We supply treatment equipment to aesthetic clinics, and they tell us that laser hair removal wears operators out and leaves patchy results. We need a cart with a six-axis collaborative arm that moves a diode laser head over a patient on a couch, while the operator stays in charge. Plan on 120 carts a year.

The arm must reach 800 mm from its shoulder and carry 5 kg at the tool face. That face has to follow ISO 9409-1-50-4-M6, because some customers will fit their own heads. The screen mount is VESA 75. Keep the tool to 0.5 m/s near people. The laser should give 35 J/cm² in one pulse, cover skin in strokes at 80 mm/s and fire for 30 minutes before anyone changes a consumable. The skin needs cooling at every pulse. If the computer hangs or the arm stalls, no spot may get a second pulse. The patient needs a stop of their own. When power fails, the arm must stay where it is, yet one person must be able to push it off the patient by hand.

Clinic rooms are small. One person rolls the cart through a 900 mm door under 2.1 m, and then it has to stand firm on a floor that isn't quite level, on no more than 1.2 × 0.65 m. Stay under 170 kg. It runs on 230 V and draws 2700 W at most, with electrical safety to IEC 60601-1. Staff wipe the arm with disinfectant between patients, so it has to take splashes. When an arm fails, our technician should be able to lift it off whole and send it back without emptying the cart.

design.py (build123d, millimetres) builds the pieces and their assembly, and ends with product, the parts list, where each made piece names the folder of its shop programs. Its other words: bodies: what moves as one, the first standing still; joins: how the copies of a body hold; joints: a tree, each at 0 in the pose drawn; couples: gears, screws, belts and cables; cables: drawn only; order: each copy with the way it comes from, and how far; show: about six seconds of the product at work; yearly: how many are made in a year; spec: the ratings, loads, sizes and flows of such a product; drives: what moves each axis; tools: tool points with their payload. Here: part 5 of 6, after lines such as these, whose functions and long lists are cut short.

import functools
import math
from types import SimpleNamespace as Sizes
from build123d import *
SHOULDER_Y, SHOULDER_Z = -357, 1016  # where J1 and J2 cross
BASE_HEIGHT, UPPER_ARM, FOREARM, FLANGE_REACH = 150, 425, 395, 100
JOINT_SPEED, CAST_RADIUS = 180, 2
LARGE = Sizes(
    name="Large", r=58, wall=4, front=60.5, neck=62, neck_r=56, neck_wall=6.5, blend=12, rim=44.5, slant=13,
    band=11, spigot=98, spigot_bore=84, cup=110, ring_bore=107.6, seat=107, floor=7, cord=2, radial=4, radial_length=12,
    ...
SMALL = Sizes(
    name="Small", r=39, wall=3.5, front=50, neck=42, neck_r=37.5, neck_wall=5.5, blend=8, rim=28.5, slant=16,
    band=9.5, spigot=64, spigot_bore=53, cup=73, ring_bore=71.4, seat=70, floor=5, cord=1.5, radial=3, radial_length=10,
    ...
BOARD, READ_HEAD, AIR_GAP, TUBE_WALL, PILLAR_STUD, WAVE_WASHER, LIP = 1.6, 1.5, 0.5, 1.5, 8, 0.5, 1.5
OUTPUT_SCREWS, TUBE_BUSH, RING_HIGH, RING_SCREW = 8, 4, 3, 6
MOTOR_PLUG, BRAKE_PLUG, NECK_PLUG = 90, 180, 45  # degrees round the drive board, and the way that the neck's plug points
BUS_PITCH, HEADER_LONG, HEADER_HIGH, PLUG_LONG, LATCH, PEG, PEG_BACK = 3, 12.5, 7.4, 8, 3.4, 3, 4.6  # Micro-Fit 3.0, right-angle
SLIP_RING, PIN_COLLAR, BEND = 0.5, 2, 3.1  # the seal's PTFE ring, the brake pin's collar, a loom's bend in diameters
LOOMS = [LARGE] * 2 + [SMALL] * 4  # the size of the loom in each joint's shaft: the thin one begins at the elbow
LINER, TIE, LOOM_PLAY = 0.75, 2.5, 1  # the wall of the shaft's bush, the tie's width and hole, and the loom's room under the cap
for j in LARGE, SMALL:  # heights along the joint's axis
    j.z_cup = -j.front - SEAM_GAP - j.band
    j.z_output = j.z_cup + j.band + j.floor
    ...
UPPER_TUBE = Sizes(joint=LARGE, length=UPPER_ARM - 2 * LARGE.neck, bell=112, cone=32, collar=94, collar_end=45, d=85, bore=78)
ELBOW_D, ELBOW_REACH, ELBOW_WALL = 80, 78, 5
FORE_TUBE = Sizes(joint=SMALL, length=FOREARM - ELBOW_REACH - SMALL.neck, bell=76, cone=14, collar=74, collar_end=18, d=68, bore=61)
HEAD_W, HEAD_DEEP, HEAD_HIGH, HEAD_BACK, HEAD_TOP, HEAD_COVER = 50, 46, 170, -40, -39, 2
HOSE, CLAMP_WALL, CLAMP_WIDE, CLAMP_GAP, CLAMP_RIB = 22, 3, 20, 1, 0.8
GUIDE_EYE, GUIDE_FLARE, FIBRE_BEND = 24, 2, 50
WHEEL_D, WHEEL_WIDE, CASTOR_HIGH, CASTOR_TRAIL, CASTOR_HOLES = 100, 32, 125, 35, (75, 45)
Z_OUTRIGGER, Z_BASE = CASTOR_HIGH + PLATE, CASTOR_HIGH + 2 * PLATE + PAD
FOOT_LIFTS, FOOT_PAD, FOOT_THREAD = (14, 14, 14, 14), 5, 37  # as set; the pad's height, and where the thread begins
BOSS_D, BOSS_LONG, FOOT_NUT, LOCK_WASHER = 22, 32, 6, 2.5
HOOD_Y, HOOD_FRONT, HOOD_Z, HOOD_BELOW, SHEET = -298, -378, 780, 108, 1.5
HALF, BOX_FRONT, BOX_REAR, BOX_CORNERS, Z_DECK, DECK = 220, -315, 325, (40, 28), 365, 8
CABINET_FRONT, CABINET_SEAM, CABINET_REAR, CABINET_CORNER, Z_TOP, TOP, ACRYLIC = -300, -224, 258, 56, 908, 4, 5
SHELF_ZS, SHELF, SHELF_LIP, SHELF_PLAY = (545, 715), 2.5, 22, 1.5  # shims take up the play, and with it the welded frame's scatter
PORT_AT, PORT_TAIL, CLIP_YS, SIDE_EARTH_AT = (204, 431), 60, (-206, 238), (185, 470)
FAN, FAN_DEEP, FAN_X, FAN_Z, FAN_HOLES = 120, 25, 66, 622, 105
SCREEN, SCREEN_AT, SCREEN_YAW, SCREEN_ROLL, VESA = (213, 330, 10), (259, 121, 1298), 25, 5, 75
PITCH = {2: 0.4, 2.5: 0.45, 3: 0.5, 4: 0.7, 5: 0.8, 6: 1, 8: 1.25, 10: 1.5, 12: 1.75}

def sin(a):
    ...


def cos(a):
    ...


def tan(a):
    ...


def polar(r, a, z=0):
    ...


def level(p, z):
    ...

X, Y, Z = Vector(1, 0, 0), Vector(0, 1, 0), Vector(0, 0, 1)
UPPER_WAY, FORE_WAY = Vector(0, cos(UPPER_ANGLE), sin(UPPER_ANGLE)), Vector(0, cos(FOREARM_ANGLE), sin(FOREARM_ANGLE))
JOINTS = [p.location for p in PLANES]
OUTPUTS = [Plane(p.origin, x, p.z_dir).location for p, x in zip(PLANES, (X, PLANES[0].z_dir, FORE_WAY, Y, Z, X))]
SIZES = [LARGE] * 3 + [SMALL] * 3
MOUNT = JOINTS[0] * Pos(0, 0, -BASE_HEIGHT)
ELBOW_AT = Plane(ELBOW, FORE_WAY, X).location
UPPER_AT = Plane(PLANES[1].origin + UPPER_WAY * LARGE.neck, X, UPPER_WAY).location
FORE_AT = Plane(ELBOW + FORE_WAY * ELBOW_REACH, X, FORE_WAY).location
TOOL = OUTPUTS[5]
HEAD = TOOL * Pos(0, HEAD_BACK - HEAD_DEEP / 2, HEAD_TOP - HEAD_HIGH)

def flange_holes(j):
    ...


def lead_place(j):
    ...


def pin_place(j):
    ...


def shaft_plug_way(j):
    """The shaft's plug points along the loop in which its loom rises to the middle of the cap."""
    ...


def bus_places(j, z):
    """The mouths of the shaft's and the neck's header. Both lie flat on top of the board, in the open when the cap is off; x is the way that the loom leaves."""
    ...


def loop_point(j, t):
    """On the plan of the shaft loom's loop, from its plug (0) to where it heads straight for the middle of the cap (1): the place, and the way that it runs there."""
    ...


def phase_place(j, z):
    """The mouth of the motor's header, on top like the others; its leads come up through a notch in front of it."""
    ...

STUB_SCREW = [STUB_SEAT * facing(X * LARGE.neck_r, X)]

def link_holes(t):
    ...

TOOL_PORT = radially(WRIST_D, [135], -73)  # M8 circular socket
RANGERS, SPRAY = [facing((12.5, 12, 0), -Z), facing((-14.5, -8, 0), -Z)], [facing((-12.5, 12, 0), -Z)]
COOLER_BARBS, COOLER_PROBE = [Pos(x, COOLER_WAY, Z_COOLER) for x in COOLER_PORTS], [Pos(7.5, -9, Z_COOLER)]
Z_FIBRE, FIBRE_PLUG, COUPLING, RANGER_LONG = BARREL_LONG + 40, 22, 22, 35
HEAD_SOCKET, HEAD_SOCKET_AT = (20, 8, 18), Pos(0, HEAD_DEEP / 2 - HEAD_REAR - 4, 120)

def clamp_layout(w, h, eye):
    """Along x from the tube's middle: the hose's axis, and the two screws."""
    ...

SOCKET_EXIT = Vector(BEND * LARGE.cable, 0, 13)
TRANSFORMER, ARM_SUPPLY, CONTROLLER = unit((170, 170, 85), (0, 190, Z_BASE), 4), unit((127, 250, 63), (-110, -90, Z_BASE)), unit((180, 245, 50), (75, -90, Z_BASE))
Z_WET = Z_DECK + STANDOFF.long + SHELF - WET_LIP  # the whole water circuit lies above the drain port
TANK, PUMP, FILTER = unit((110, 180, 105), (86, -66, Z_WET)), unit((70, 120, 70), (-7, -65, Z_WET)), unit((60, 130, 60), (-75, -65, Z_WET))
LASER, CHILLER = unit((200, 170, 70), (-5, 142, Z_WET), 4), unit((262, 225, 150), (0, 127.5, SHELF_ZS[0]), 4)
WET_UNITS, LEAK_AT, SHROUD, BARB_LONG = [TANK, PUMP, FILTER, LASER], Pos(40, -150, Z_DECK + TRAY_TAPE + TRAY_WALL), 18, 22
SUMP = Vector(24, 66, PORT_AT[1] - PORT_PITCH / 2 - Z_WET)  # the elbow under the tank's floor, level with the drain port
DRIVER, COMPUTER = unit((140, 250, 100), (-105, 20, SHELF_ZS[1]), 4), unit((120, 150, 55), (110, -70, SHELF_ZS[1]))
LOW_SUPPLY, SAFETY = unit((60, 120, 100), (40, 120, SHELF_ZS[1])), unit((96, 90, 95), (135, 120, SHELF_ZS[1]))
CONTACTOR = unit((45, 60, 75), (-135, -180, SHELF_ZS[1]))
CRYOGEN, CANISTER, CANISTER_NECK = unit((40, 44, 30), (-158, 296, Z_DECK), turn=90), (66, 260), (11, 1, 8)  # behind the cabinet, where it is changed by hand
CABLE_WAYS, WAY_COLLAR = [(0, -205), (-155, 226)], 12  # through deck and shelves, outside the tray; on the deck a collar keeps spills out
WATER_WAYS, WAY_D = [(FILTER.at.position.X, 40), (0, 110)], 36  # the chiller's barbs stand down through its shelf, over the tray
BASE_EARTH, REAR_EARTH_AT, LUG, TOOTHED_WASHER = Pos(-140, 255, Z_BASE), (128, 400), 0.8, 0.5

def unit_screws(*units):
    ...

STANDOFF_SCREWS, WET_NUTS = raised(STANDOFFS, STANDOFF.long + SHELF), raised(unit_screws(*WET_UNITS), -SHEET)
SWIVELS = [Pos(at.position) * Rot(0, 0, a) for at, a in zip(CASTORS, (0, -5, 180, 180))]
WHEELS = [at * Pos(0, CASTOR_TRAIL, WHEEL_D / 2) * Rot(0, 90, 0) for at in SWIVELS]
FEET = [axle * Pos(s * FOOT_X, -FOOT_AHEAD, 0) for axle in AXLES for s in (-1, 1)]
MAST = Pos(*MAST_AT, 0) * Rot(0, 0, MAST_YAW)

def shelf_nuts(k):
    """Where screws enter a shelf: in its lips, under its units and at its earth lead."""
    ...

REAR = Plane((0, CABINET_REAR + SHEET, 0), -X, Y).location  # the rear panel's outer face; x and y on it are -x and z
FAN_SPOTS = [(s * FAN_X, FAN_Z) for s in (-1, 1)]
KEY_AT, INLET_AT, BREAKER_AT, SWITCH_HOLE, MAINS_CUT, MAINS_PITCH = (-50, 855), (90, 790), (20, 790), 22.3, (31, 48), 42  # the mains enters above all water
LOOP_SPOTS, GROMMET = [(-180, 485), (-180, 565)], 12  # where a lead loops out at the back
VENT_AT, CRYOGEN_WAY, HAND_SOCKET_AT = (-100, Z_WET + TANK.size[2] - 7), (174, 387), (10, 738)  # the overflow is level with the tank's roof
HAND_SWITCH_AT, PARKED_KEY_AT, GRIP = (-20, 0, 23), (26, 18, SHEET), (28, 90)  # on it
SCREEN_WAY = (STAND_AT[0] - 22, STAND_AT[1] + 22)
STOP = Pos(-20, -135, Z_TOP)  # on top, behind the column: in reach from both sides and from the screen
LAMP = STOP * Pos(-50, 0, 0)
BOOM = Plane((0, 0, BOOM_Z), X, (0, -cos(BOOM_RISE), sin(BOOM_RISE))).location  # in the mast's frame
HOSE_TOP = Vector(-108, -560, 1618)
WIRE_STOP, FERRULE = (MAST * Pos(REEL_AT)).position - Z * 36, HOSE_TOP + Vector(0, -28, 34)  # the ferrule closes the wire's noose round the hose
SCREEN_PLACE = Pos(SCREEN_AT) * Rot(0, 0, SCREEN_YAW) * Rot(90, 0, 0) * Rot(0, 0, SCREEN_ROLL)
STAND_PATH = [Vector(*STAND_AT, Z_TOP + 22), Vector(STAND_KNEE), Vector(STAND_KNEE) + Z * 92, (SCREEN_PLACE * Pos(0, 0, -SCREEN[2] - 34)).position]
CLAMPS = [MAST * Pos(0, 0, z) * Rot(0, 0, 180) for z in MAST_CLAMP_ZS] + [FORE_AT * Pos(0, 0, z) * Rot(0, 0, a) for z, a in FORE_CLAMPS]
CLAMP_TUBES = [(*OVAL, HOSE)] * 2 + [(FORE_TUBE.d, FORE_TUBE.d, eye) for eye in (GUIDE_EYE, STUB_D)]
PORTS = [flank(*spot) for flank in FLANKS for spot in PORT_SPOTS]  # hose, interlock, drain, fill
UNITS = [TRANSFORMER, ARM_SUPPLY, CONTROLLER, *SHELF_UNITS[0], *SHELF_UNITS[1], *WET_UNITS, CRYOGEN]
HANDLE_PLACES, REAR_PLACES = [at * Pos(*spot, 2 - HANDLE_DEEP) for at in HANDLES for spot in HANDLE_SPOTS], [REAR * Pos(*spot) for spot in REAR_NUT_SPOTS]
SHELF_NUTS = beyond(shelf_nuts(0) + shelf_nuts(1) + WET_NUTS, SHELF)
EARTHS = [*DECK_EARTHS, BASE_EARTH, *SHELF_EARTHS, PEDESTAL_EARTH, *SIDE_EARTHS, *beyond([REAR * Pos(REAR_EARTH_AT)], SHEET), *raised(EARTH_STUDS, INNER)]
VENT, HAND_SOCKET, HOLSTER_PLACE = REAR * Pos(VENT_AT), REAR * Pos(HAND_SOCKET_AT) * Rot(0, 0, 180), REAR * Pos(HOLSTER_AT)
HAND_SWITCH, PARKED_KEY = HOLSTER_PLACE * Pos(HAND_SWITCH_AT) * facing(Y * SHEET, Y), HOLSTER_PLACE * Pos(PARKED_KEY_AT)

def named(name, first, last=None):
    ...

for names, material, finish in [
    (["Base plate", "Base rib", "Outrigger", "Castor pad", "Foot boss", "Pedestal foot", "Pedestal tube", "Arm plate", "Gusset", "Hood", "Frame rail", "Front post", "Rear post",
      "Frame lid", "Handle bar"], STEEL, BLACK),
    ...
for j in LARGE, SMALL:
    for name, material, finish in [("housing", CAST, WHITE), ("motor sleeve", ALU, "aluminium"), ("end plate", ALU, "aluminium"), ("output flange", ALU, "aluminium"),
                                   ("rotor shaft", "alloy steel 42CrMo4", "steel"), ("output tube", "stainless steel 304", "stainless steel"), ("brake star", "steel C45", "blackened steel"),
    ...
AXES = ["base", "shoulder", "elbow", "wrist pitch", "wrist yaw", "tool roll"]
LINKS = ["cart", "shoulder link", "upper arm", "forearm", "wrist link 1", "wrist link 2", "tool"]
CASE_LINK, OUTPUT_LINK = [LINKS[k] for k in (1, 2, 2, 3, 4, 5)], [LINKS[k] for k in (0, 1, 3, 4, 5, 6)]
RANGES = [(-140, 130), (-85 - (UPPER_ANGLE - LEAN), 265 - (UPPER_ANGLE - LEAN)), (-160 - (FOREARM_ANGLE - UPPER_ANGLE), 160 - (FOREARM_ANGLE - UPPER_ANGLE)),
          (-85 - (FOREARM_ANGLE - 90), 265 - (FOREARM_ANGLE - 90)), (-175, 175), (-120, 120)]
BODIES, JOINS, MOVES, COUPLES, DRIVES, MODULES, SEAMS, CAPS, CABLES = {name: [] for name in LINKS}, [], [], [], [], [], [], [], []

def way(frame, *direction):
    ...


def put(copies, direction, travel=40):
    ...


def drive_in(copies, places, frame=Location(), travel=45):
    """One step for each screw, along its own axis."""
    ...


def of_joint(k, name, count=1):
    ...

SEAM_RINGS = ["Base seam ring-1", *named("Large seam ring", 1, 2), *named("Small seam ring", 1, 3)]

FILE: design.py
for k, (j, axis, at) in enumerate(zip(SIZES, AXES, JOINTS)):
    one, some = lambda name: of_joint(k, name)[0], functools.partial(of_joint, k)
    back, front, inner, outer, heads = way(at, 0, 0, 1), way(at, 0, 0, -1), some("inner ring", 2), some("outer ring", 2), some("read head", 2)
    linings, thin = some("friction washer", 2), LOOMS[k] is SMALL
    board, grommet = (one(name) if LOOMS[k] is j else f"Elbow {name}-1" for name in ("drive board", "loom grommet"))
    plugs, tie = [one("bus plug"), f"{LOOMS[k].name} bus plug-{k + (2 if thin else 4)}", one("motor plug")], f"{LOOMS[k].name} loom tie-{k + (-1 if thin else 1)}"
    BODIES[CASE_LINK[k]] += [*map(one, ["housing", "motor sleeve", "stator", "wave washer", "end plate", "lead bush", "solenoid", "reducer case", "tube bush", "gasket", "cap"]), *outer, *heads,
                             board, tie, *plugs, *some("low pillar", 4), *some("high pillar", 4), *some("cap screw", 4), *some("solenoid screw", 2), *some("reducer screw", j.gear_screws)]
    BODIES[OUTPUT_LINK[k]] += [*map(one, ["reducer output", "output flange", "output tube", "O-ring", "slip ring", "output ring", "ring screw", "loom bush"]), grommet, SEAM_RINGS[k],
                               *some("flange screw", OUTPUT_SCREWS), *some("seam screw", len(j.radial_angles))]
    BODIES[f"{axis} rotor"] = [*map(one, ["rotor shaft", "rotor", "brake hub", "pressure washer", "brake spring", "support washer", "motor ring", "wave generator"]), *inner, *linings]
    BODIES |= {f"{axis} star": [one("brake star")], f"{axis} pin": [one("brake pin")]}
    shaft = one("rotor shaft")
    JOINS += [[one("stator"), one("motor sleeve"), "glue"], [one("rotor"), shaft, "glue"], [one("motor ring"), shaft, "glue"], [one("output tube"), one("output flange"), "glue"],
              *[[copy, shaft, "press"] for copy in (*inner, one("brake hub"), one("wave generator"))], [one("tube bush"), board, "glue"],
              [tie, board, "snap"], *[[copy, one("output tube"), "press"] for copy in (one("loom bush"), grommet)],
              *[[copy, board, "solder"] for copy in heads + plugs], [one("gasket"), one("cap"), "glue"], *[[copy, one("end plate"), "press"] for copy in (outer[1], one("lead bush"))],
              [SEAM_RINGS[k], one("output flange"), "press"]]  # the seam ring, like the O-ring, is stretched on and holds by its own spring
    MOVES += [{"name": axis, "type": "hinge", "on": LINKS[k], "moves": LINKS[k + 1], "at": tuple(at.position), "axis": back, "range": RANGES[k]},
              {"name": f"{axis} motor", "type": "hinge", "on": CASE_LINK[k], "moves": f"{axis} rotor", "at": tuple(at.position), "axis": back},
              {"name": f"{axis} clutch", "type": "hinge", "on": f"{axis} rotor", "moves": f"{axis} star", "at": tuple(at.position), "axis": back,
               "holds_by": [linings[0], one("brake star")]},
              {"name": f"{axis} brake", "type": "slide", "on": CASE_LINK[k], "moves": f"{axis} pin", "at": tuple((at * pin_place(j)).position), "axis": back,
               "range": (0, j.stroke), "holds_by": [one("brake pin"), one("solenoid")]}]
    COUPLES += [{"follows": f"{axis} motor", "drive": axis, "ratio": j.ratio if k < 2 else -j.ratio, "between": [one("wave generator"), one("reducer output")], "unit": True}]
    # Rated lies within what the large motor gives for good in its shut housing, through its reducer; in the wrist it is the small reducer's own limit.
    DRIVES += [{"joint": axis, "by": [one("stator"), one("rotor")], "rated": j.rated, "peak": j.peak, "speed": JOINT_SPEED, "brake": True}]
    MODULES += [  # every screw of the arm goes in with removable threadlocker
        {"group": f"{axis} rotor", "steps": [{"put": [shaft]}, put(one("rotor"), back, 70), put([inner[0], outer[0]], front), put([inner[1], outer[1]], back)]},
        {"group": f"{axis} motor", "steps": [
            {"put": [one("motor sleeve")]}, put(one("stator"), back, 50), put(one("wave washer"), back, 50), put(f"@{axis} rotor", back, 70), put(one("end plate"), back),
            put(one("lead bush"), back), put(some("low pillar", 4), back), put([one("solenoid"), one("brake pin")], back), put(some("solenoid screw", 2), back),
            *[put(copy, back) for copy in (one("support washer"), one("brake spring"), one("pressure washer"), linings[0], one("brake star"), linings[1], one("brake hub"), one("motor ring"))],
            put([one("reducer case"), one("reducer output"), one("wave generator")], front)]},
        {"group": f"{axis} output", "steps": [{"put": [one("output flange")]}, put(one("output tube"), back),
                                              *[{"put": [one(ring)], "in_place": "opened"} for ring in ("O-ring", "slip ring")]]},
        {"group": f"{axis} board", "steps": [{"put": [board]}, put(heads[0], front), put(heads[1], back), put(one("tube bush"), back), put([*plugs, tie], back)]},
        {"group": f"{axis} cap", "steps": [{"put": [one("cap")]}, put(one("gasket"), front)]},
        {"group": axis, "steps": [
            {"put": [one("housing")]}, put(f"@{axis} motor", front, 130), put(some("reducer screw", j.gear_screws), front, 70), put(f"@{axis} output", front, 130),
            put(some("flange screw", OUTPUT_SCREWS), front), put(f"@{axis} board", back), put(some("high pillar", 4), back), put(one("output ring"), back),
            put(one("ring screw"), way(at, -1, 0, 0), 15), put(one("loom bush"), back, 15), put(grommet, front, 25)]}]
    SEAMS += [[*drive_in(some("seam screw", len(j.radial_angles)), flange_holes(j)[0].places, OUTPUTS[k], 20), {"put": [SEAM_RINGS[k]], "in_place": "opened"}]]
    CAPS += [put(f"@{axis} cap", back, 45), put(some("cap screw", 4), back, 20)]  # last, once the neck's loom is plugged from above

BODIES["upper arm"] += ["Upper arm-1", *named("Upper arm screw", 1, 16)]
BODIES["forearm"] += ["Elbow-1", "Forearm-1", *named("Forearm screw", 1, 12), *named("Hose guide", 1, 2), *named("Arm clamp", 1, 2), *named("Clamp screw", 5, 8), *named("Clamp nut", 5, 8)]
BODIES["wrist link 1"] += ["Lead clip-1"]
BODIES["tool"] += [*[f"{name}-1" for name in ("Tool flange", "Tool port", "Tool dowel", "Force sensor", "Adapter", "Head bracket", "Head case", "Head cover", "Nozzle", "Nozzle screw",
                                              "Window", "Window ring", "Lens", "Collimator", "Fibre plug", "Spray valve", "Head socket", "Head gland", "Tool converter", "Head dowel",
                                              "Nozzle cooler", "Cooler plug", "Cooler screw", "Nozzle thermistor")],
                   *named("Distance sensor", 1, 2), *named("Cooler barb", 1, 2), *named("Sensor screw", 1, 4), *named("Bracket screw", 1, 4), *named("Head screw", 1, 2), *named("Lid screw", 1, 4)]
FORKS = named("Castor fork", 1, 2) + named("Braked fork", 1, 2)
for n, (swivel, wheel, foot, lift) in enumerate(zip(SWIVELS, WHEELS, FEET, FOOT_LIFTS), 1):
    BODIES |= {f"fork {n}": [FORKS[n - 1]], f"wheel {n}": [f"Wheel-{n}"], f"foot {n}": [f"Foot-{n}", f"Foot pad-{n}"], f"lock nut {n}": [f"Foot nut-{n}"]}
    thread = {"type": "screw", "at": tuple(foot.position + Z * CASTOR_HIGH), "axis": (0, 0, 1), "pitch": PITCH[12]}
    turns = 360 * (CASTOR_HIGH - BOSS_LONG - FOOT_NUT - FOOT_THREAD - lift) / PITCH[12]  # of the lock nut, down to the stem's hexagon
    MOVES += [{"name": f"swivel {n}", "type": "hinge", "on": "cart", "moves": f"fork {n}", "at": tuple(swivel.position + Z * (CASTOR_HIGH - 10)), "axis": (0, 0, 1)},
              {"name": f"wheel {n}", "type": "hinge", "on": f"fork {n}", "moves": f"wheel {n}", "at": tuple(wheel.position), "axis": way(wheel, 0, 0, 1)},
              {"name": f"foot {n}", "on": "cart", "moves": f"foot {n}", **thread, "range": (-360 * lift / PITCH[12], turns),
               "after": {f"lock nut {n}": -turns}},
              {"name": f"lock nut {n}", "on": f"foot {n}", "moves": f"lock nut {n}", **thread, "range": (-turns, 0)}]
    JOINS += [[f"Foot boss-{n}", f"Outrigger-{(n + 1) // 2}", "weld"]]
for n in 1, 2:  # MIG fillet welds
    JOINS += [[f"Base rib-{n}", "Base plate-1", "weld"]]
    JOINS += [[f"Gusset-{n}", other, "weld"] for other in ("Pedestal tube-1", "Arm plate-1")]
    JOINS += [[f"{post}-{n}", other, "weld"] for post in ("Front post", "Rear post") for other in (f"Frame rail-{n}", f"Handle bar-{n}", "Frame lid-1")]
JOINS += [["Pedestal tube-1", other, "weld"] for other in ("Pedestal foot-1", "Arm plate-1")]
JOINS += [["Tool dowel-1", "Tool flange-1", "press"], ["Head dowel-1", "Adapter-1", "press"], ["Base dowel-1", "Arm plate-1", "press"], ["Diamond pin-1", "Arm plate-1", "press"]]
JOINS += [[copy, "Column shell-1", "glue"] for copy in ("Lower block-1", "Upper block-1", "Front ring-1", "Collar backing-1")]
LOWER_NUTS, DRY_NUTS = len(shelf_nuts(0)), len(SHELF_NUTS) - len(WET_NUTS)
for name, hosts in [
    ("Block insert", ["Lower block-1"] * 2 + ["Upper block-1"] * 2), ("Small insert", ["Collar backing-1"] * 4 + ["Boom cap-1"]),  # pressed in hot
    ("Deck grommet", ["Deck-1"] * 2), ("Way grommet", ["Lower shelf-1"] * 2 + ["Upper shelf-1"] * 2), ("Grommet", ["Top-1"] + ["Rear panel-1"] * 3),  # a second lip holds each
    ("Shelf nut", ["Lower shelf-1"] * LOWER_NUTS + ["Upper shelf-1"] * len(shelf_nuts(1)) + ["Wet shelf-1"] * len(WET_NUTS)), ("Sheet nut", ["Rear panel-1"] * len(REAR_PLACES)),
    ("Earth stud", named("Inner side", 1, 2)),
    ("Rivet nut", [f"{post} post-{n}" for n in (1, 2) for post in ("Front", "Rear", "Rear", "Front", "Front")] + ["Rear post-2"] * 3 + ["Rear post-1"] * 3
     + ["Pedestal tube-1"]),  # upset behind the wall
]:
    JOINS += [[f"{name}-{n}", host, "press"] for n, host in enumerate(hosts, 1)]
JOINS += [[copy, "Nozzle-1", "glue"] for copy in ("Lens-1", "Collimator-1")]
JOINS += [[*pair, "glue"] for pair in (("Tray-1", "Deck-1"), ("Leak sensor-1", "Tray-1"), ("Tool converter-1", "Tool flange-1"), ("Lead clip-1", "Small housing-2"),
                                       ("Head socket-1", "Head case-1"), ("Warning label-1", "Mast-1"))]
JOINS += [["Hand switch-1", "Holster-1", "rests"], ["Patient key-1", "Holster-1", "magnet"]]

AXIS_UP, BOOM_AT, SCREEN_BACK = way(JOINTS[0], 0, 0, 1), MAST * BOOM, way(SCREEN_PLACE, 0, 0, -1)
HALVES = named("Mast clamp", 1, 4) + named("Hose guide", 1, 2) + named("Arm clamp", 1, 2)


def clamp_on(n):
    return [put(HALVES[2 * n], way(CLAMPS[n], 0, 1, 0), 45), put(HALVES[2 * n + 1], way(CLAMPS[n], 0, -1, 0), 45),
            put(named("Clamp screw", 2 * n + 1, 2 * n + 2), way(CLAMPS[n], 0, 1, 0)), put(named("Clamp nut", 2 * n + 1, 2 * n + 2), way(CLAMPS[n], 0, -1, 0))]


def link_screws(name, t, frame, end):
    count = len(t.joint.radial_angles)
    return drive_in(named(name, end * count + 1, (end + 1) * count), link_holes(t)[end].places, frame, 20)


def unit_in(name, u):
    first = len(unit_screws(*UNITS[:UNITS.index(u)])) + 1
    return [put(f"{name}-1", Z), put(named("Unit screw", first, first + len(u.screws) - 1), Z, 150)]


def earth_on(first, last=None):
    out = way(EARTHS[first - 1], 0, 0, 1)
    return [put(named(name, first, last), out, 20) for name in ("Earth lug", "Earth washer", "Earth screw")]


def earth_nut_on(n):
    return [*earth_on(len(EARTHS) - 3 + n)[:2], put(f"Earth nut-{n}", way(EARTHS[n - 4], 0, 0, 1))]


def shelf_nuts_in(first, last):
    return drive_in(named("Shelf nut", first, last), SHELF_NUTS[first - 1:], travel=5)


ARM = {"group": "arm", "steps": [
    {"put": ["Arm base-1"]}, *drive_in(["Conduit clip-1", "Conduit screw-1"], STUB_SCREW * 2, MOUNT), put("@base", AXIS_UP), *SEAMS[0], put("@shoulder", X), *SEAMS[1],
    put("Upper arm-1", UPPER_WAY), *link_screws("Upper arm screw", UPPER_TUBE, UPPER_AT, 0), put("@elbow", UPPER_WAY), *link_screws("Upper arm screw", UPPER_TUBE, UPPER_AT, 1),
    put("Elbow-1", -X), *SEAMS[2], put("Forearm-1", FORE_WAY), *link_screws("Forearm screw", FORE_TUBE, FORE_AT, 0), put("@wrist", FORE_WAY),
    *link_screws("Forearm screw", FORE_TUBE, FORE_AT, 1), *CAPS, *clamp_on(2), *clamp_on(3)]}
WRIST_GROUP = {"group": "wrist", "steps": [
    {"put": ["@wrist yaw"]}, put("@wrist pitch", -X), *SEAMS[3], put("@tool roll", -Y), *SEAMS[4], put("Lead clip-1", -Z),
    {"group": "tool flange", "steps": [{"put": ["Tool flange-1"]}, put("Tool converter-1", Z)]}, put("@tool flange", -Z), *SEAMS[5],
    *drive_in(["Tool port-1"], TOOL_PORT, TOOL), put("Tool dowel-1", -Z), put("Force sensor-1", -Z), put(named("Sensor screw", 1, 4), -Z),
    {"group": "adapter", "steps": [{"put": ["Adapter-1"]}, put("Head dowel-1", -Z)]}, put("@adapter", -Z),
    put("Head bracket-1", -Z), put(named("Bracket screw", 1, 4), -Z)]}
ORDER = [
    *MODULES, WRIST_GROUP, ARM,
    {"group": "optics", "steps": [{"put": ["Nozzle-1"]}, put("Window-1", -Z), put("Window ring-1", -Z), put("Lens-1", Z), put("Collimator-1", Z)]},
    {"group": "cooler", "steps": [{"put": ["Nozzle cooler-1"]}, put("Cooler plug-1", X), put([*named("Cooler barb", 1, 2), "Nozzle thermistor-1"], Z)]},  # threads sealed
    {"group": "head", "steps": [{"put": ["Head case-1"]}, put("Head socket-1", -Y, 50), put("@cooler", -Y), put([*named("Distance sensor", 1, 2), "Spray valve-1"], -Z),
                                put("@optics", -Z, 140), put("Nozzle screw-1", Y), put("Cooler screw-1", -Y), put("Head gland-1", Z), put("Fibre plug-1", Z, 80)]},
    {"group": "pedestal", "steps": [{"put": ["Pedestal tube-1"]}, put("Pedestal foot-1", -Z), put("Arm plate-1", AXIS_UP), put(named("Gusset", 1, 2), Y, 100),
                                    put(["Base dowel-1", "Diamond pin-1"], AXIS_UP), put("Arm socket-1", AXIS_UP), put("Port nut-7", -Vector(AXIS_UP)), put("Rivet nut-17", Y)]},
    *[{"group": f"outrigger {n}", "steps": [{"put": [f"Outrigger-{n}"]}, put(named("Foot boss", 2 * n - 1, 2 * n), -Z)]} for n in (1, 2)],
    {"group": "frame", "steps": [{"put": ["Frame lid-1"]}, put(named("Front post", 1, 2) + named("Rear post", 1, 2), -Z), put(named("Frame rail", 1, 2), -Z),
                                 put("Handle bar-1", -X), put("Handle bar-2", X), put(named("Rivet nut", 1, 5), -X), put(named("Rivet nut", 6, 10), X), put(named("Rivet nut", 11, 16), Y)]},
    {"group": "backing", "steps": [{"put": ["Collar backing-1"]}, put(named("Small insert", 1, 4), AXIS_UP)]},
    {"group": "boom cap", "steps": [{"put": ["Boom cap-1"]}, put("Small insert-5", way(MAST, 1, 0, 0))]},
    {"group": "column", "steps": [{"put": ["Column shell-1"]}, put(["Lower block-1", "Upper block-1"], Y, 60), put(named("Block insert", 1, 4), Y, 60), put("Front ring-1", Y, 60),
                                  put("@backing", Y, 200)]},
    {"group": "lower shelf", "steps": [{"put": ["Lower shelf-1"]}, *shelf_nuts_in(1, LOWER_NUTS), put(named("Way grommet", 1, 2), Z), *earth_on(8),
                                       *unit_in("Chiller", CHILLER)]},
    {"group": "upper shelf", "steps": [{"put": ["Upper shelf-1"]}, *shelf_nuts_in(LOWER_NUTS + 1, DRY_NUTS), put(named("Way grommet", 3, 4), Z), *earth_on(9),
                                       *unit_in("Laser driver", DRIVER), *unit_in("Computer", COMPUTER), *unit_in("Control supply", LOW_SUPPLY), *unit_in("Safety relay", SAFETY),
                                       *unit_in("Laser contactor", CONTACTOR)]},
    {"group": "wet shelf", "steps": [{"put": ["Wet shelf-1"]}, *shelf_nuts_in(DRY_NUTS + 1, len(SHELF_NUTS)),
                                     *unit_in("Tank", TANK), *unit_in("Pump", PUMP), *unit_in("Water filter", FILTER), *unit_in("Laser module", LASER)]},
    *[{"group": f"inner side {n}", "steps": [{"put": [f"Inner side-{n}"]}, put(f"Earth stud-{n}", out), *earth_nut_on(n + 1), put(ports, out, 90),
                                             put(named("Port nut", 2 * n - 1, 2 * n), -out, 90)]}
      for n, out, ports in ((1, -X, ["Interlock socket-1", "Hose gland-1"]), (2, X, named("Water port", 1, 2)))],
    {"group": "rear", "steps": [{"put": ["Rear panel-1"]}, put(named("Sheet nut", 1, 6), -Y), put([*named("Grommet", 2, 4), "Panel screw-15"], Y), *earth_nut_on(1),
                                put(named("Fan", 1, 2), -Y), put(named("Fan screw", 1, 8), Y), put(named("Fan nut", 1, 8), -Y), put(["Key switch-1", "Vent port-1", "Hand socket-1"], Y, 50),
                                put(["Switch nut-3", *named("Port nut", 5, 6)], -Y, 50), put(["Mains inlet-1", "Breaker-1", "Holster-1"], Y, 70), put(named("Trim screw", 12, 17), Y)]},
    {"group": "top", "steps": [{"put": ["Top-1"]}, put("Grommet-1", Z), put("Screen stand-1", Z), put(named("Rail screw", 7, 10), -Z), put("Screen-1", -Vector(SCREEN_BACK)),
                               put(named("Screen screw", 1, 4), SCREEN_BACK, 15), put(["Stop button-1", "Emission lamp-1"], Z, 50), put(named("Switch nut", 1, 2), -Z, 50)]},
    {"group": "boom", "steps": [{"put": ["Boom-1"]}, put("@boom cap", way(BOOM_AT, 0, 0, 1)), put("Trim screw-11", way(MAST, 1, 0, 0)), put("Balancer holder-1", way(BOOM_AT, 0, -1, 0)),
                                put(named("Holder screw", 1, 2), way(BOOM_AT, 0, -1, 0), 90), put("Balancer-1", -Z, 60), put("Reel screw-1", way(MAST, 1, 0, 0)),
                                put("Reel nut-1", way(MAST, -1, 0, 0))]},
    {"put": ["Base plate-1"]}, put(named("Base rib", 1, 2), -Z), put(named("Box post", 1, 4), Z), put(named("Post screw", 1, 4), -Z), put(named("Castor pad", 1, 4), -Z), put("@outrigger 1", -Z), put("@outrigger 2", -Z),
    *[put([f"Castor plate-{n}", FORKS[n - 1], f"Wheel-{n}"], -Z) for n in range(1, 5)], put(named("Castor washer", 1, 16), -Z, 5), put(named("Castor bolt", 1, 16), -Z, 35),
    *[step for n in range(1, 5) for step in ({"group": f"foot {n}", "steps": [{"put": [f"Foot-{n}", f"Foot pad-{n}"]}, put(f"Foot nut-{n}", Z, 110)]}, put(f"@foot {n}", -Z, 100))],
    *earth_on(7), put("Mast foot-1", Z), put(named("Mast bolt", 1, 4), Z, 100),
    put("@pedestal", Z), put(named("Pedestal bolt", 1, 8), -Z), put("@column", -Y, 300), put(named("Block screw", 1, 4), Y, 90),
    put("Patient stop-1", -Y), put("Front disc-1", -Y), put("Disc screw-1", -X),
    *unit_in("Transformer", TRANSFORMER), *unit_in("Arm supply", ARM_SUPPLY), *unit_in("Arm controller", CONTROLLER), put("Deck-1", Z), put(named("Post screw", 5, 8), Z),
    put(named("Deck grommet", 1, 2), Z), *earth_on(1, 6), *earth_on(11, 12),
    {"put": ["Box front-1"], "path": [(0, 0, 230), (0, 100, 0)]}, put(named("Trim screw", 1, 2), -Y), *earth_on(10), put("Box rear-1", Y, 60), put(named("Trim screw", 3, 4), Y),
    put("Tray-1", Z), put("Leak sensor-1", Z), put(named("Standoff", 1, 4), Z), put("@wet shelf", Z), put(named("Standoff screw", 1, 4), Z, 100),
    put("Box side-1", -X), put([*named("Panel screw", 1, 2), "Trim screw-5"], -X), put("Box side-2", X), put([*named("Panel screw", 3, 4), "Trim screw-6"], X),
    {"put": ["Rim-1"], "path": [(0, 0, 240), (0, 0, 1400)]}, put(named("Rim spacer", 1, 4), Z, 200), put(named("Rim screw", 1, 2), -X, 50), put(named("Rim screw", 3, 4), X, 50),
    put("Mast-1", Z, 100), put(named("Mast screw", 1, 2), way(MAST, -1, 0, 0), 20),
    put("@arm", AXIS_UP, 150), put(named("Arm bolt", 2, 3), AXIS_UP, 180),
    *[{"put": [f"Arm bolt-{n}"], "path": [tuple((MOUNT * Pos(move)).position - MOUNT.position) for move in (Z * 50, (-30, 19 * side, 0), Z * 130)]}
      for n, side in ((1, 1), (4, -1))],  # the shoulder is swung aside to tighten these two
    put("Hood-1", Y, 220), put(named("Panel screw", 5, 6), -X, 15), put(named("Panel screw", 7, 8), X, 15),
    *[{"put": copies, "path": [tuple(Vector(AXIS_UP) * lift), tuple(Vector(way(JOINTS[0], 0, side, 0)) * 140)]} for copies, lift, side in (
        (["Front collar-1"], 4.5, -1), (["Rear collar-1"], 4.5, 1), (named("Collar screw", 1, 2), 14, -1), (named("Collar screw", 3, 4), 14, 1))],
    put("@frame", Y, 520), put(named("Rail screw", 1, 6), Z, 20),
    *[step for n, name in enumerate(("@lower shelf", "@upper shelf")) for first in [4 * n + 1] for step in (
        put(name, Y, 520), put(named("Shelf shim", first, first + 3), Z, 30), put(named("Shelf screw", first, first + 1), -X), put(named("Shelf screw", first + 2, first + 3), X))],
    *[step for n, out, cover in ((1, -X, "Left cover-1"), (2, X, "Right cover-1")) for step in (
        put(f"@inner side {n}", out, 90), put(f"Side panel-{n}", out, 50), put(cover, out, 180), put(named("Cover screw", 5 * n - 4, 5 * n), out),
        put(f"Handle-{n}", out), put(named("Handle screw", 2 * n - 1, 2 * n), out),
        put(named("Clip", 2 * n - 1, 2 * n), out), put(named("Trim screw", 5 + 2 * n, 6 + 2 * n), out))],
    put("@rear", Y, 80), put(named("Panel screw", 9, 14), Y), {"put": ["@top"], "path": [(0, 0, 10), (0, 150, 0), (0, 0, 45), (0, 450, 0)]}, put(named("Top screw", 1, 4), Z, 15),
    *unit_in("Cryogen holder", CRYOGEN), put("Cryogen canister-1", Z), put("Hand switch-1", Z, 110), put("Patient key-1", Y),
    put("Knuckle-1", Z, 70), put(named("Knuckle screw", 3, 4), way(MAST, -1, 0, 0)), put("@boom", way(BOOM_AT, 0, 0, 1), 70), put(named("Knuckle screw", 1, 2), way(MAST, 1, 0, 0)),
    {"put": ["Wire ferrule-1"], "in_place": "threaded"}, *clamp_on(0), *clamp_on(1), put("Warning label-1", way(MAST, 1, 0, 0), 20), put("@head", -Y), put(named("Head screw", 1, 2), -Y, 60), put("Head cover-1", -Y), put(named("Lid screw", 1, 4), -Y)]

# Electrics
# 230 V 12 A: inlet with filter, two-pole 16 A breaker, and from it the laser contactor and through that the laser driver (1110 VA), the chiller (330 VA),
#   each with its own isolation and fuses, and the 1500 VA isolating transformer for the arm supply and the control supply (1150 VA together, with the arm held to 16 A).
# Earth: a lead each from the deck to inlet, base plate, rear panel, both shelves, pedestal and both inner sides; the wet shelf, the top and the lower box
#   are bare under their screws.
# 48 V 21 A, 32 A peak: arm supply, contactor of the safety relay, arm controller with a 25 A fuse and a brake chopper, the arm's socket, and then the bus from board
#   to board. To the elbow it is a PTFE loom of six AWG 18 cores and a twisted pair, on three contacts a pole (25 A). The elbow's board has an 8 A fuse before its
#   outgoing header, and from there on the loom has two cores and a pair (8.5 A), of which wrist and tool take 5 A.
#   Each shaft's loom is made up on the bench and stays with its joint as a pigtail. Its free plug passes the next joint's neck, so a joint is changed by plugs alone.
#   The bus carries power, not phase current: at rated torque and full speed a large joint takes 11 A and a small one 1.5 A. The tool's limit of 0.5 m/s keeps
#   the large joints to a third of that speed at work, and the controller holds the sum to 16 A.
#   Each joint's board drives its motor (rms: large 10 A, 12.5 A at peak torque; small 2.5 A and 3 A) by three phase wires and its brake solenoid (60 mA) by two,
#   and makes 3.3 V for its two read heads, which are soldered to it. The bus ends at the tool converter, which terminates it and gives the tool port 24 V 1 A.
# 24 V 10 A: control supply to computer, safety relay, fans and the arm controller's logic; from the controller to the force sensor (conduit); from the safety relay
#   to pump, lamp and laser contactor, and through the hose to both distance sensors, the nozzle's thermistor and the spray valve. 12 V: computer to screen.
# The safety relay has three circuits, none of which passes through the computer:
#   Stop: stop button, patient's stop, key switch and interlock socket. When it opens, the driver's enable and the laser contactor drop at once and the controller
#     brakes the arm; half a second later the 48 V contactor opens, and the pins rise. The key's start position resets it, if both contactors report that they opened.
#   Water: the pump's own contact closes with the key, whatever the other two circuits do. The flow switch is passed over for the first 5 s; no flow after that,
#     or the chiller's alarm, opens the contact until the next start. The leak sensor opens it too and trips the breaker, which takes all 230 V off.
#   Emission: the laser contactor closes, and lamp and buzzer come on, only while the stop circuit is closed, the operator holds the hand switch, the controller
#     says that the arm is ready, the computer's watchdog toggles, water flows, the canister has pressure and the nozzle is under 40 C. The relay itself fires,
#     and the computer only sets the dose: for each 10 mm that the controller reports the head to have moved on, and only if both distance sensors see skin at
#     25 +-5 mm from the nozzle, it opens the spray valve and then gives the enable once, for 16 ms at most and nine times a second at most. So a hung computer or a stalled arm gives no spot a second pulse.
# The tank's level switch goes to the chiller's alarm, by the loop at the back.
# Laser driver to laser module: 2 x 10 mm2; the laser's thermistor and fibre-break loop come back in the same sheath and shut the driver off.
# The fibres run from the laser in a slack S into the hose, beside two water tubes, the cryogen line and the head's lead. All five unplug under the head's cover.
# Water: tank, pump, filter, chiller, laser plate with a branch to the nozzle's cooler, tank; 700 W of cooling for 530 W of heat. It is filled at the upper port
#   until the vent at the back runs over. It drains from under the tank through the lower port, and the head's branch is blown out from the vent.
#   The hoses, clamped on their barbs, stand among the cables
RED, YELLOW, BLUE, GREY, GREEN, DARK = "#b3261e plastic", "#e0b820 plastic", "#2f6fbf plastic", "#b9bcc2 plastic", "#7fa62a plastic", "black rubber"


def along(body, d, points, frame=Location()):
    """Points and headings of a cable that runs straight from corner to corner, with bends of a little over three diameters."""
    points, radius = [(frame * Pos(Vector(p))).position for p in points], 3.15 * d
    ways = [(q - p).normalized() for p, q in zip(points, points[1:])]
    path = [(points[0], ways[0])]
    for corner, a, b in zip(points[1:], ways, ways[1:]):
        half = a.get_angle(b) / 2
        run = radius * tan(half)
        path += [(corner - a * run, a), (corner + (b - a).normalized() * radius * (1 / cos(half) - 1), (a + b).normalized()), (corner + b * run, b)]
    ahead = [(p, w) for (q, _), (p, w) in zip(path, path[1:]) if (p - q).dot(w) > 0.2 and (points[-1] - p).length > 0.5]
    return [[body, tuple(p), tuple(w)] for p, w in [path[0], *ahead, (points[-1], ways[-1])]]


def backward(path):
    return [[body, p, tuple(-Vector(w))] for body, p, w in path[::-1]]


def by(body, p, heading, frame=Location()):
    return [[body, tuple((frame * Pos(Vector(p))).position), way(frame, *heading)]]


def cable(d, finish, *paths):
    CABLES.append({"d": d, "finish": finish, "through": [point for path in paths for point in path]})


def wire(d, finish, *points):
    cable(d, finish, along("cart", d, points))


def from_shaft_plug(k):
    """From the plug on a joint's board through its tie in a rising loop, which takes the twist, over into the hollow shaft, and down it through the grommet."""
    j, body = SIZES[k], CASE_LINK[k]
    r, low, top = BEND * j.cable, j.z_board + BOARD + HEADER_HIGH / 2, j.cap_top - j.cap_wall - LOOMS[k].cable / 2 - LOOM_PLAY
    path = by(body, (PLUG_LONG, 0, 0), (1, 0, 0), JOINTS[k] * bus_places(j, low)[0])
    for t in (n / 6 for n in range(j is SMALL, 7)):
        slope = (top - low) * 90 * sin(180 * t) / (r * (shaft_plug_way(j) + 45))
        path += by(body, (0, 0, low + (top - low) * sin(90 * t) ** 2), (1, 0, slope), JOINTS[k] * loop_point(j, t))
    for a in 0, 45, 90:  # it comes down beyond the middle, clear of the bush's near edge
        path += by(body, polar(r - r * sin(a) - j.aside, 135, top - r + r * cos(a)), polar(cos(a), -45, -sin(a)), JOINTS[k])
    return path + [point for z in (10, -1.5) for point in by(OUTPUT_LINK[k], (0, 0, j.z_cup + j.band + z), (0, 0, -1), JOINTS[k])]


def from_arm_socket():
    """One slack turn in the arm's base, which lets the arm be lifted clear before it is unplugged."""
    r, low, top, path = SOCKET_EXIT.X, SOCKET_EXIT.Z, BASE_HEIGHT + LARGE.z_cup - 28, []
    for a in range(-90, 361, 45):
        wide = min(max(a - 45, 0), 180)  # it rises in the wide half of the turn
        slope = (top - low) * sin(wide) / (2 * r * (1 + math.sqrt(2)))
        path += by("cart", polar(r * math.sqrt(2), wide + 45) + polar(r, a, low + (top - low) * sin(wide / 2) ** 2), polar(1, a + 90, slope), MOUNT)
    return path + [point for a in (45, 90) for point in by("cart", (0, r * sin(a) - r, top + r - r * cos(a)), (0, cos(a), sin(a)), MOUNT)]


def from_neck_plug(k):
    """From the plug on a joint's board down through its notch, past the motor and out through the neck."""
    j = SIZES[k]
    plug = bus_places(j, j.z_board + BOARD + HEADER_HIGH / 2)[1]
    ahead = [(plug * Pos(x, 0, 0)).position for x in (PLUG_LONG, math.sqrt(j.gap ** 2 - j.bus_line ** 2) - j.bus_front)]
    return along(CASE_LINK[k], j.cable, [*ahead, (j.gap, 0, 0), (j.gap + 3.5 * j.cable, 0, 0)], JOINTS[k])


def rear_way(angle):
    """A place in the rear cable way."""
    return tuple(Vector(CABLE_WAYS[1]) + polar(11.5, angle))[:2]


def terminal(u, x=0, y=None):
    """On a unit's terminal strip, or so far along its top."""
    return u.at.position + Vector(x, 12 - u.size[1] / 2, u.size[2] + 10) if y is None else u.at.position + Vector(x, y, u.size[2])


def rear_terminal(u, x):
    return terminal(u, x) + Y * (u.size[1] - 24)


def bridge(d, finish, start, end, *ways):
    """From one terminal up to a height, across and through the ways, each (x, y, z from, z to), and down on another."""
    first, last = (ways[0][2], ways[-1][3]) if ways else [max(start.Z, end.Z) + 3.5 * d] * 2
    wire(d, finish, start, level(start, first), *[(x, y, z) for x, y, *zs in ways for z in zs], level(end, last), end)


def behind(spot, depth):
    return (REAR * Pos(*spot, -depth)).position


for k, j in enumerate(SIZES):
    for pin, angle, colour in (0, 0, RED), (-1, 240, YELLOW), (1, 120, BLUE):  # phases U, V and W
        hole, bend_r = lead_place(j).position + polar(0.58 * j.lead, angle), 3.2 * j.lead
        plug = phase_place(j, j.z_board + BOARD + j.phases.body[2] / 2).position + Vector(j.phases.plug, pin * j.phases.pitch)
        cable(j.lead, colour, along(CASE_LINK[k], j.lead, [level(hole, j.z_stator + j.stator_length), hole + Z * bend_r, level(plug + X * bend_r, j.z_board - bend_r),
                                                           plug + X * bend_r, plug], JOINTS[k]))
    for pin, colour in (-1, RED), (1, BLUE):
        coil, plug = (polar(r, BRAKE_PLUG, j.z_plate + 4) + Y * pin for r in (j.solenoid_at + j.solenoid[0] / 2, j.plug_at))
        cable(1, colour, along(CASE_LINK[k], 1, [coil, plug, level(plug, j.z_board)], JOINTS[k]))
(FRONT_X, FRONT_Y), (REAR_X, REAR_Y) = CABLE_WAYS
start, port = terminal(CONTROLLER, -25), (TOOL_PORT[0] * Pos(0, 0, -12)).position
cable(LARGE.cable, DARK, along("cart", LARGE.cable, [start, level(start, 240), (FRONT_X, FRONT_Y - 13, 240), (FRONT_X, FRONT_Y - 13, SHOULDER_Z + SHOULDER_Y - FRONT_Y + 13),
                                                     (MOUNT * Pos(0, 0, -16)).position]))
cable(LARGE.cable, DARK, from_arm_socket(), backward(from_shaft_plug(0)))
cable(LARGE.cable, DARK, from_neck_plug(0), backward(from_shaft_plug(1)))
cable(LARGE.cable, DARK, from_neck_plug(1), backward(from_neck_plug(2)))
cable(SMALL.cable, DARK, from_shaft_plug(2), along("forearm", 12, [(0, 0, LARGE.neck), (0, 0, 10), (ELBOW_REACH + 30, 0, 0)], ELBOW_AT), backward(from_neck_plug(3)))
cable(SMALL.cable, DARK, from_shaft_plug(3), backward(from_neck_plug(4)))
cable(SMALL.cable, DARK, from_shaft_plug(4), backward(from_neck_plug(5)))

cable(SMALL.cable, DARK, from_shaft_plug(5), by("tool", (0, 0, 26 + PLUG_LONG - FLANGE_REACH), (0, 0, -1), TOOL))
cable(2, DARK, *[by("tool", p, polar(1, 135), TOOL) for p in (polar(12.7, 135, 23 - FLANGE_REACH), port)])

COIL = [TRANSFORMER.at.position + polar(48, a, TRANSFORMER.size[2]) for a in (150, 200, 250, 110)]
inlet, breaker, earth, feed = behind(INLET_AT, 55), behind(BREAKER_AT, 55), behind((INLET_AT[0], INLET_AT[1] - 15), 55), behind((BREAKER_AT[0], BREAKER_AT[1] + 14), 55)
wire(6, DARK, inlet, inlet - Y * 24, breaker - Y * 24, breaker)
lugs = [(at * Pos(0, 0, LUG)).position for at in EARTHS]
wire(3, GREEN, earth, earth - Y * 14, (-125, earth.Y - 14, earth.Z), (*rear_way(315), earth.Z), (*rear_way(315), Z_DECK + 18), (-146, 175, Z_DECK + 18), lugs[0] + Y * 4.3)
for first, last, points in [
    (1, 6, [(-165, 134, Z_DECK + 2), (-168, 160, Z_DECK + 22), (*rear_way(135), Z_DECK + 22), (*rear_way(135), Z_BASE + 3)]),
    (2, 12, [(-140, 120, Z_DECK + 3), (-140, 185, Z_DECK + 20), (-130, 205, Z_DECK + 20), (-130, 240, Z_DECK + 20)]),
    (3, 8, [(-168, 90, Z_DECK + 2), (-168, 90, 520), (*rear_way(270), 520), (*rear_way(270), 740), (-125, 202, 740), (-125, 202, SHELF_ZS[1] + 3)]),
    (4, 7, [(-172, 70, Z_DECK + 2), (-172, 70, 510), (*rear_way(200), 510), (*rear_way(200), 580), (-160, 200, 580), (-160, 200, SHELF_ZS[0] + 3)]),
    (5, 9, [(-150, 30, Z_DECK + 2), (-150, -270, Z_DECK + 2), (-20, -300, 400)]),
    *[(10 + n, 13 + n, [(s * 175, 55, Z_DECK + 10), (s * 208, 150, SIDE_EARTH_AT[1])]) for n, s in enumerate((-1, 1))],
]:
    start, end = (lug + (Vector(p) - lug).normalized() * 4.3 for lug, p in ((lugs[first], points[0]), (lugs[last], points[-1])))
    wire(3, GREEN, start, *points, end)
wire(6, DARK, feed, feed - Y * 45, (rear_way(0)[0], feed.Y - 45, feed.Z), (*rear_way(0), feed.Z), (*rear_way(0), 300), level(COIL[0], 300), COIL[0])
bridge(6, DARK, COIL[2], terminal(ARM_SUPPLY, -40))
start, end = feed + X * 8, terminal(CONTACTOR, -8)
wire(6, DARK, start, start - Y * 30, level(start - Y * 30, 858), (-160, -120, 858), level(end, 858), end)
bridge(6, DARK, rear_terminal(CONTACTOR, -8), terminal(DRIVER, -45))
start, chiller = feed + Vector(0, 0, -28), CHILLER.at.position
wire(5, DARK, start, start - Y * 36, (REAR_X, start.Y - 36, start.Z - 14), (REAR_X, REAR_Y, start.Z - 14), (REAR_X, REAR_Y, 670), (-CHILLER.size[0] / 2, REAR_Y - 8, 670))
bridge(5, DARK, COIL[3], terminal(LOW_SUPPLY, -18), (*rear_way(45), 325, 850))
bridge(7, RED, terminal(ARM_SUPPLY, 30), terminal(SAFETY, 7), (FRONT_X - 8, FRONT_Y - 10, 250, 771), (-5, -95, 771, 868))
bridge(7, RED, terminal(SAFETY, -1), terminal(CONTROLLER, 10), (22, -110, 858, 760), (FRONT_X + 8, FRONT_Y - 10, 760, 262))
bridge(5, BLUE, terminal(COMPUTER, -40), terminal(CONTROLLER, 40), (35, -160, 805, 765), (FRONT_X + 14, FRONT_Y - 4, 765, 285))
bridge(9, RED, terminal(DRIVER, 40), terminal(LASER, -25), (-65, -160, 860, 755), (FRONT_X - 4, FRONT_Y - 3, 755, 531))
bridge(4, GREY, terminal(COMPUTER, -20), terminal(DRIVER, 0))
bridge(4, GREY, terminal(LOW_SUPPLY, -8), terminal(COMPUTER, 0))
bridge(4, GREY, terminal(LOW_SUPPLY, 18), terminal(SAFETY, -38))
bridge(4, GREY, terminal(LOW_SUPPLY, -13), terminal(CONTROLLER, 78), (12, -30, 840, 748), (FRONT_X + 3, FRONT_Y - 5, 748, 338))
bridge(4, GREY, terminal(SAFETY, 38), terminal(COMPUTER, 15))  # watchdog and dose
bridge(4, GREY, terminal(SAFETY, 28), terminal(CONTROLLER, 55), (38, -20, 852, 742), (FRONT_X + 8, FRONT_Y - 2, 742, 305))  # stop
bridge(4, GREY, terminal(CONTROLLER, 70), terminal(SAFETY, 33), (FRONT_X + 3, FRONT_Y, 322, 738), (40, -60, 738, 880))  # arm ready, and its steps
bridge(4, GREY, terminal(SAFETY, -23), LEAK_AT.position + Z * 10, (20, 10, 834, 724), (FRONT_X + 13, FRONT_Y + 4, 724, 411))
bridge(4, GREY, terminal(SAFETY, -28), terminal(DRIVER, 20), (0, 0, 852, 880))  # enable
bridge(4, GREY, terminal(SAFETY, -33), rear_terminal(CONTACTOR, 8), (-60, -110, 886, 845))  # coil and mirror contact
bridge(4, GREY, terminal(SAFETY, -18), terminal(LASER, 10), (-20, -40, 876, 733), (FRONT_X + 2, FRONT_Y + 7, 733, 516))
bridge(4, GREY, terminal(SAFETY, 13), terminal(PUMP, 0, -30) - Z * 0.1, (0, -60, 846, 724), (FRONT_X + 6, FRONT_Y + 13, 724, 510))  # the pump's feed
bridge(4, GREY, terminal(SAFETY, 18), terminal(PUMP, 0, -10) - Z * 0.1, (-12, -60, 836, 728), (FRONT_X + 10, FRONT_Y + 10, 728, 516))  # flow switch
start = rear_terminal(SAFETY, 4)
wire(4, GREY, start, level(start, 840), (90, 200, 840), (*rear_way(270 + 20), 840), (*rear_way(270 + 20), 640), (-CHILLER.size[0] / 2, 200, 640))
low, high = (behind(spot, -8) for spot in LOOP_SPOTS)
cable(5, DARK, along("cart", 5, [(TANK.at.position.X + TANK.size[0] / 2, -20, low.Z), (low.X, -20, low.Z), low]), by("cart", low + Vector(0, 48, -12), (0, 1, 0)),
      by("cart", low + Vector(0, 76, 16), (0, 0, 1)), by("cart", high + Vector(0, 40, -16), (0, -1, 0.8)), along("cart", 5, [high, (high.X, 150, high.Z), (CHILLER.size[0] / 2, 150, high.Z)]))
for n, spot in enumerate(FAN_SPOTS):
    fan = behind((spot[0] + 45, spot[1] + FAN / 2), 14)
    bridge(4, GREY, terminal(LOW_SUPPLY, 6 * n), fan, (*rear_way(90 + 35 * n), 838 + 5 * n, 700 + 5 * n))
end, start = behind(KEY_AT, 40), rear_terminal(SAFETY, -6)
wire(4, GREY, start, level(start, end.Z), end - Y * 30, end)
for at, x, z in (STOP, -8, 848), (LAMP, -13, 842):
    end, start = at.position - Z * 40, terminal(SAFETY, x)
    wire(4, GREY, start, level(start, z), level(end, z), end)
end, start = behind((BREAKER_AT[0] - 10, BREAKER_AT[1] - 8), 55), rear_terminal(SAFETY, -30)
wire(4, GREY, start, level(start, 866), (2, 186, 866), (2, 186, end.Z), end)  # shunt trip
end, start = behind(HAND_SOCKET_AT, 16), rear_terminal(SAFETY, 20)
wire(4, GREY, start, level(start, 835), (start.X, 215, 835), (start.X, 215, end.Z), (end.X, 215, end.Z), end)
socket, start = (PORTS[1] * Pos(0, 0, -16)).position, rear_terminal(SAFETY, -12)
wire(4, GREY, start, level(start, 833), (90, 205, 833), (*rear_way(180), 833), (*rear_way(180), socket.Z + 30), (-182, socket.Y, socket.Z), socket)
# the hand switch's coiled cord pays out 2 m, and the patient's cord hangs on its key
start, end = (HAND_SWITCH * Pos(0, 0, -GRIP[1] - 14)).position, (HAND_SOCKET * Pos(SOCKET_EXIT)).position
cable(4, DARK, by("cart", start, (0, 0, -1)), *[by("cart", start + Vector(-6 - 4.2 * a / 360, 13 * cos(a) - 4, -24 - 13 * sin(a)), (-0.05, -sin(a), -cos(a))) for a in range(0, 360 * 22 + 181, 60)],
      by("cart", end, (-1, 0, 0)))
cable(2, RED, *[by("cart", (20 * sin(a), 40 * cos(a) - 32, 6 + 2 * a / 360), (cos(a), -2 * sin(a), 0), PARKED_KEY) for a in range(0, 360 * 7 + 1, 30)])
plug, start = (SCREEN_PLACE * Pos(70 - SCREEN[0] / 2, SCREEN[1] / 2 + 6, -SCREEN[2] / 2)), terminal(COMPUTER, 30)
cable(4, DARK, along("cart", 4, [start, level(start, 892), (*SCREEN_WAY, 892), (*SCREEN_WAY, 945), STAND_PATH[1] + Vector(-14, 22, 0), STAND_PATH[2] + Vector(-14, 28, 20)]),
      along("cart", 4, [(-40, -200, -70), (110, -60, -34), (110, 0, -34), (84, 0, 0), (9, 0, 0)], plug))

tank, pump, strainer, laser = (u.at.position for u in WET_UNITS)
inflow, outflow = (Vector(*spot, chiller.Z - BARB_LONG) for spot in WATER_WAYS)
drain, fill, vent = *[(at * Pos(0, 0, -16 - PORT_TAIL)).position for at in PORTS[2:]], (VENT * Pos(0, 0, -36)).position
LOW_PORT, tank_back = 14, tank.Y + TANK.size[1] / 2  # the units' ports lie low, so that they run empty into the tank
for points in [[(x, y, Z_WET + LOW_PORT) for x, y in plan] for plan in (
        [(tank.X - 30, tank_back), (tank.X - 30, tank_back + 26), (pump.X, tank_back + 26), (pump.X, pump.Y + 55)],
        [(pump.X, pump.Y - 55), (pump.X, pump.Y - 95), (strainer.X, pump.Y - 95), (strainer.X, strainer.Y - 60)],
        [(laser.X + 100, laser.Y - 60), (tank.X + 35, laser.Y - 60), (tank.X + 35, tank_back)])] + [
        [strainer + Vector(0, 60, LOW_PORT), level(inflow, Z_WET + LOW_PORT), inflow], [outflow, level(outflow, laser.Z + LASER.size[2])],
        [drain, (tank.X + SUMP.X, drain.Y, drain.Z), tank + SUMP + Y * 12], [fill, (tank.X + 27, fill.Y, fill.Z), (tank.X + 27, tank_back, fill.Z)], [vent, (vent.X, tank_back, vent.Z)]]:
    wire(8, BLUE, *points)

# The hose hangs in a loop from the cabinet, climbs the mast, and comes down from the balancer to the forearm and the head. It slides in the forearm's guide, so
# the wrist draws on the balancer's loop: of 1550 mm from the mast to the head's guard, the arm over the couch takes 630, and the wrist 510 and 200 round its housings.
EYES = [at * Pos(clamp_layout(*tube)[0], 0, 0) for at, tube in zip(CLAMPS, CLAMP_TUBES)]
cable(HOSE, GREY, by("cart", (0, 0, 22), (0, 0, 1), PORTS[0]), by("cart", (-320, 120, 420), (0, -1, 0.15)), by("cart", (-285, -200, 505), (-0.1, -1, 0.15)),
      by("cart", (-330, -335, 590), (-0.5, -0.2, 1)), by("cart", (-325, -335, 745), (0.45, 0, 1)), by("cart", (-230, -340, 900), (0.55, -0.05, 1)),
      *[by("cart", (0, 0, 0), (0, 0, 1), at) for at in EYES[:2]], by("cart", (-161, -445, 1513), (0.15, -0.7, 0.7)), by("cart", HOSE_TOP, (0.9, -0.25, 0.3)),
      by("cart", (-10, -539, 1596), (0.55, 0.55, -0.65)), by("forearm", (-52, -130, 1408), (0, 0.8, -0.6)), by("forearm", (-32, -103, 1319), (0.45, -0.3, -0.8)),
      by("forearm", (0, 0, 0), (0, 0, 1), EYES[2]), by("wrist link 2", (49, -382, 1306), (-0.15, -0.75, 0.6)), by("tool", (68, -498, 1343), (0.4, -0.9, -0.1)),
      by("tool", (91, -538, 1321), (0.4, -0.6, -0.7)), *[by("tool", (0, 0, HEAD_HIGH + z), (0, 0, -1), HEAD) for z in (117, 9)])
pull = WIRE_STOP - FERRULE
cable(1.5, "steel", *[by("cart", p, -pull) for p in (WIRE_STOP, FERRULE)],
      *[by("cart", HOSE_TOP + Vector(0, cos(a), sin(a)) * (HOSE / 2 + 1), (0, sin(a), -cos(a))) for a in (60, 0, -60, -120, -165)], by("cart", FERRULE, pull))
gland, laser_side = (PORTS[0] * Pos(0, 0, 22)).position, laser.X - LASER.size[0] / 2
for d, finish, off in (3, YELLOW, Vector()), (4, BLUE, Vector(0, -3.6, 2.2)), (4, BLUE, Vector(0, -3.6, -2.2)):  # the fibres and the head's water
    bends = [Vector(x, gland.Y, z) + off for x, z in ((laser_side, 447), (-147, 447), (-180, gland.Z), (gland.X, gland.Z))]
    cable(d, finish, along("cart", FIBRE_BEND / 3.15, bends))
start, sleeve = rear_terminal(SAFETY, -20), gland + Vector(0, 3.6, 2.4)
wire(4, DARK, start, level(start, 846), (80, 190, 846), (*rear_way(225), 846), (*rear_way(225), sleeve.Z + 22), (-186, sleeve.Y, sleeve.Z), sleeve)  # the head's lead
holder, sleeve = behind(CRYOGEN_WAY, SHEET + CABINET_REAR + CRYOGEN.size[0] / 2 - CRYOGEN.at.position.Y), gland + Vector(0, 3.4, -2.6)
wire(3, GREY, holder - X * 2.2, holder + Vector(-2.2, -40, 0), (-184, sleeve.Y, sleeve.Z), sleeve)  # the cryogen line
start, end = rear_terminal(SAFETY, 12), holder + X * 1.7
wire(4, GREY, start, level(start, 876), (*rear_way(150), 876), (*rear_way(150), 430), (end.X, 240, end.Z), end)  # its pressure switch

top = HEAD_HIGH + 9
for at, x in zip(COOLER_BARBS, (-2.5, 2.5)):
    cable(4, BLUE, along("tool", 4, [at.position + Z * COUPLING, level(at.position, HEAD_HIGH - 55), (x, -3.2, HEAD_HIGH - 18), (x, -3.2, top)], HEAD))
cable(3, YELLOW, along("tool", 3, [(0, 0, top), (0, 0, Z_FIBRE + FIBRE_PLUG)], HEAD))
block, probe, (near, far, valve) = HEAD_SOCKET_AT.position, COOLER_PROBE[0].position + Z * 10, (level(at.position, RANGER_LONG) for at in RANGERS + SPRAY)
for start, middle, x in (probe, (13, 0), 4), (near, (13, 7), 8), (far, (-14, 0), -4), (valve + X * 1.8, (-9, 10), -8):
    cable(2, DARK, along("tool", 2, [start, start + Z * 6, (*middle, 65), (*middle, 95), (x, block.Y, block.Z - 8), block + X * x], HEAD))
cable(4, DARK, along("tool", 4, [block + Z * HEAD_SOCKET[2], block + Z * (HEAD_SOCKET[2] + 6), (0, 4.4, HEAD_HIGH - 15), (0, 4.4, top)], HEAD))
cable(3, GREY, along("tool", 3, [valve - X, valve + Vector(-1, 0, 8), (-14, 5, 65), (-14, 5, 135), (-4.3, 1.5, HEAD_HIGH - 15), (-4.3, 1.5, top)], HEAD))
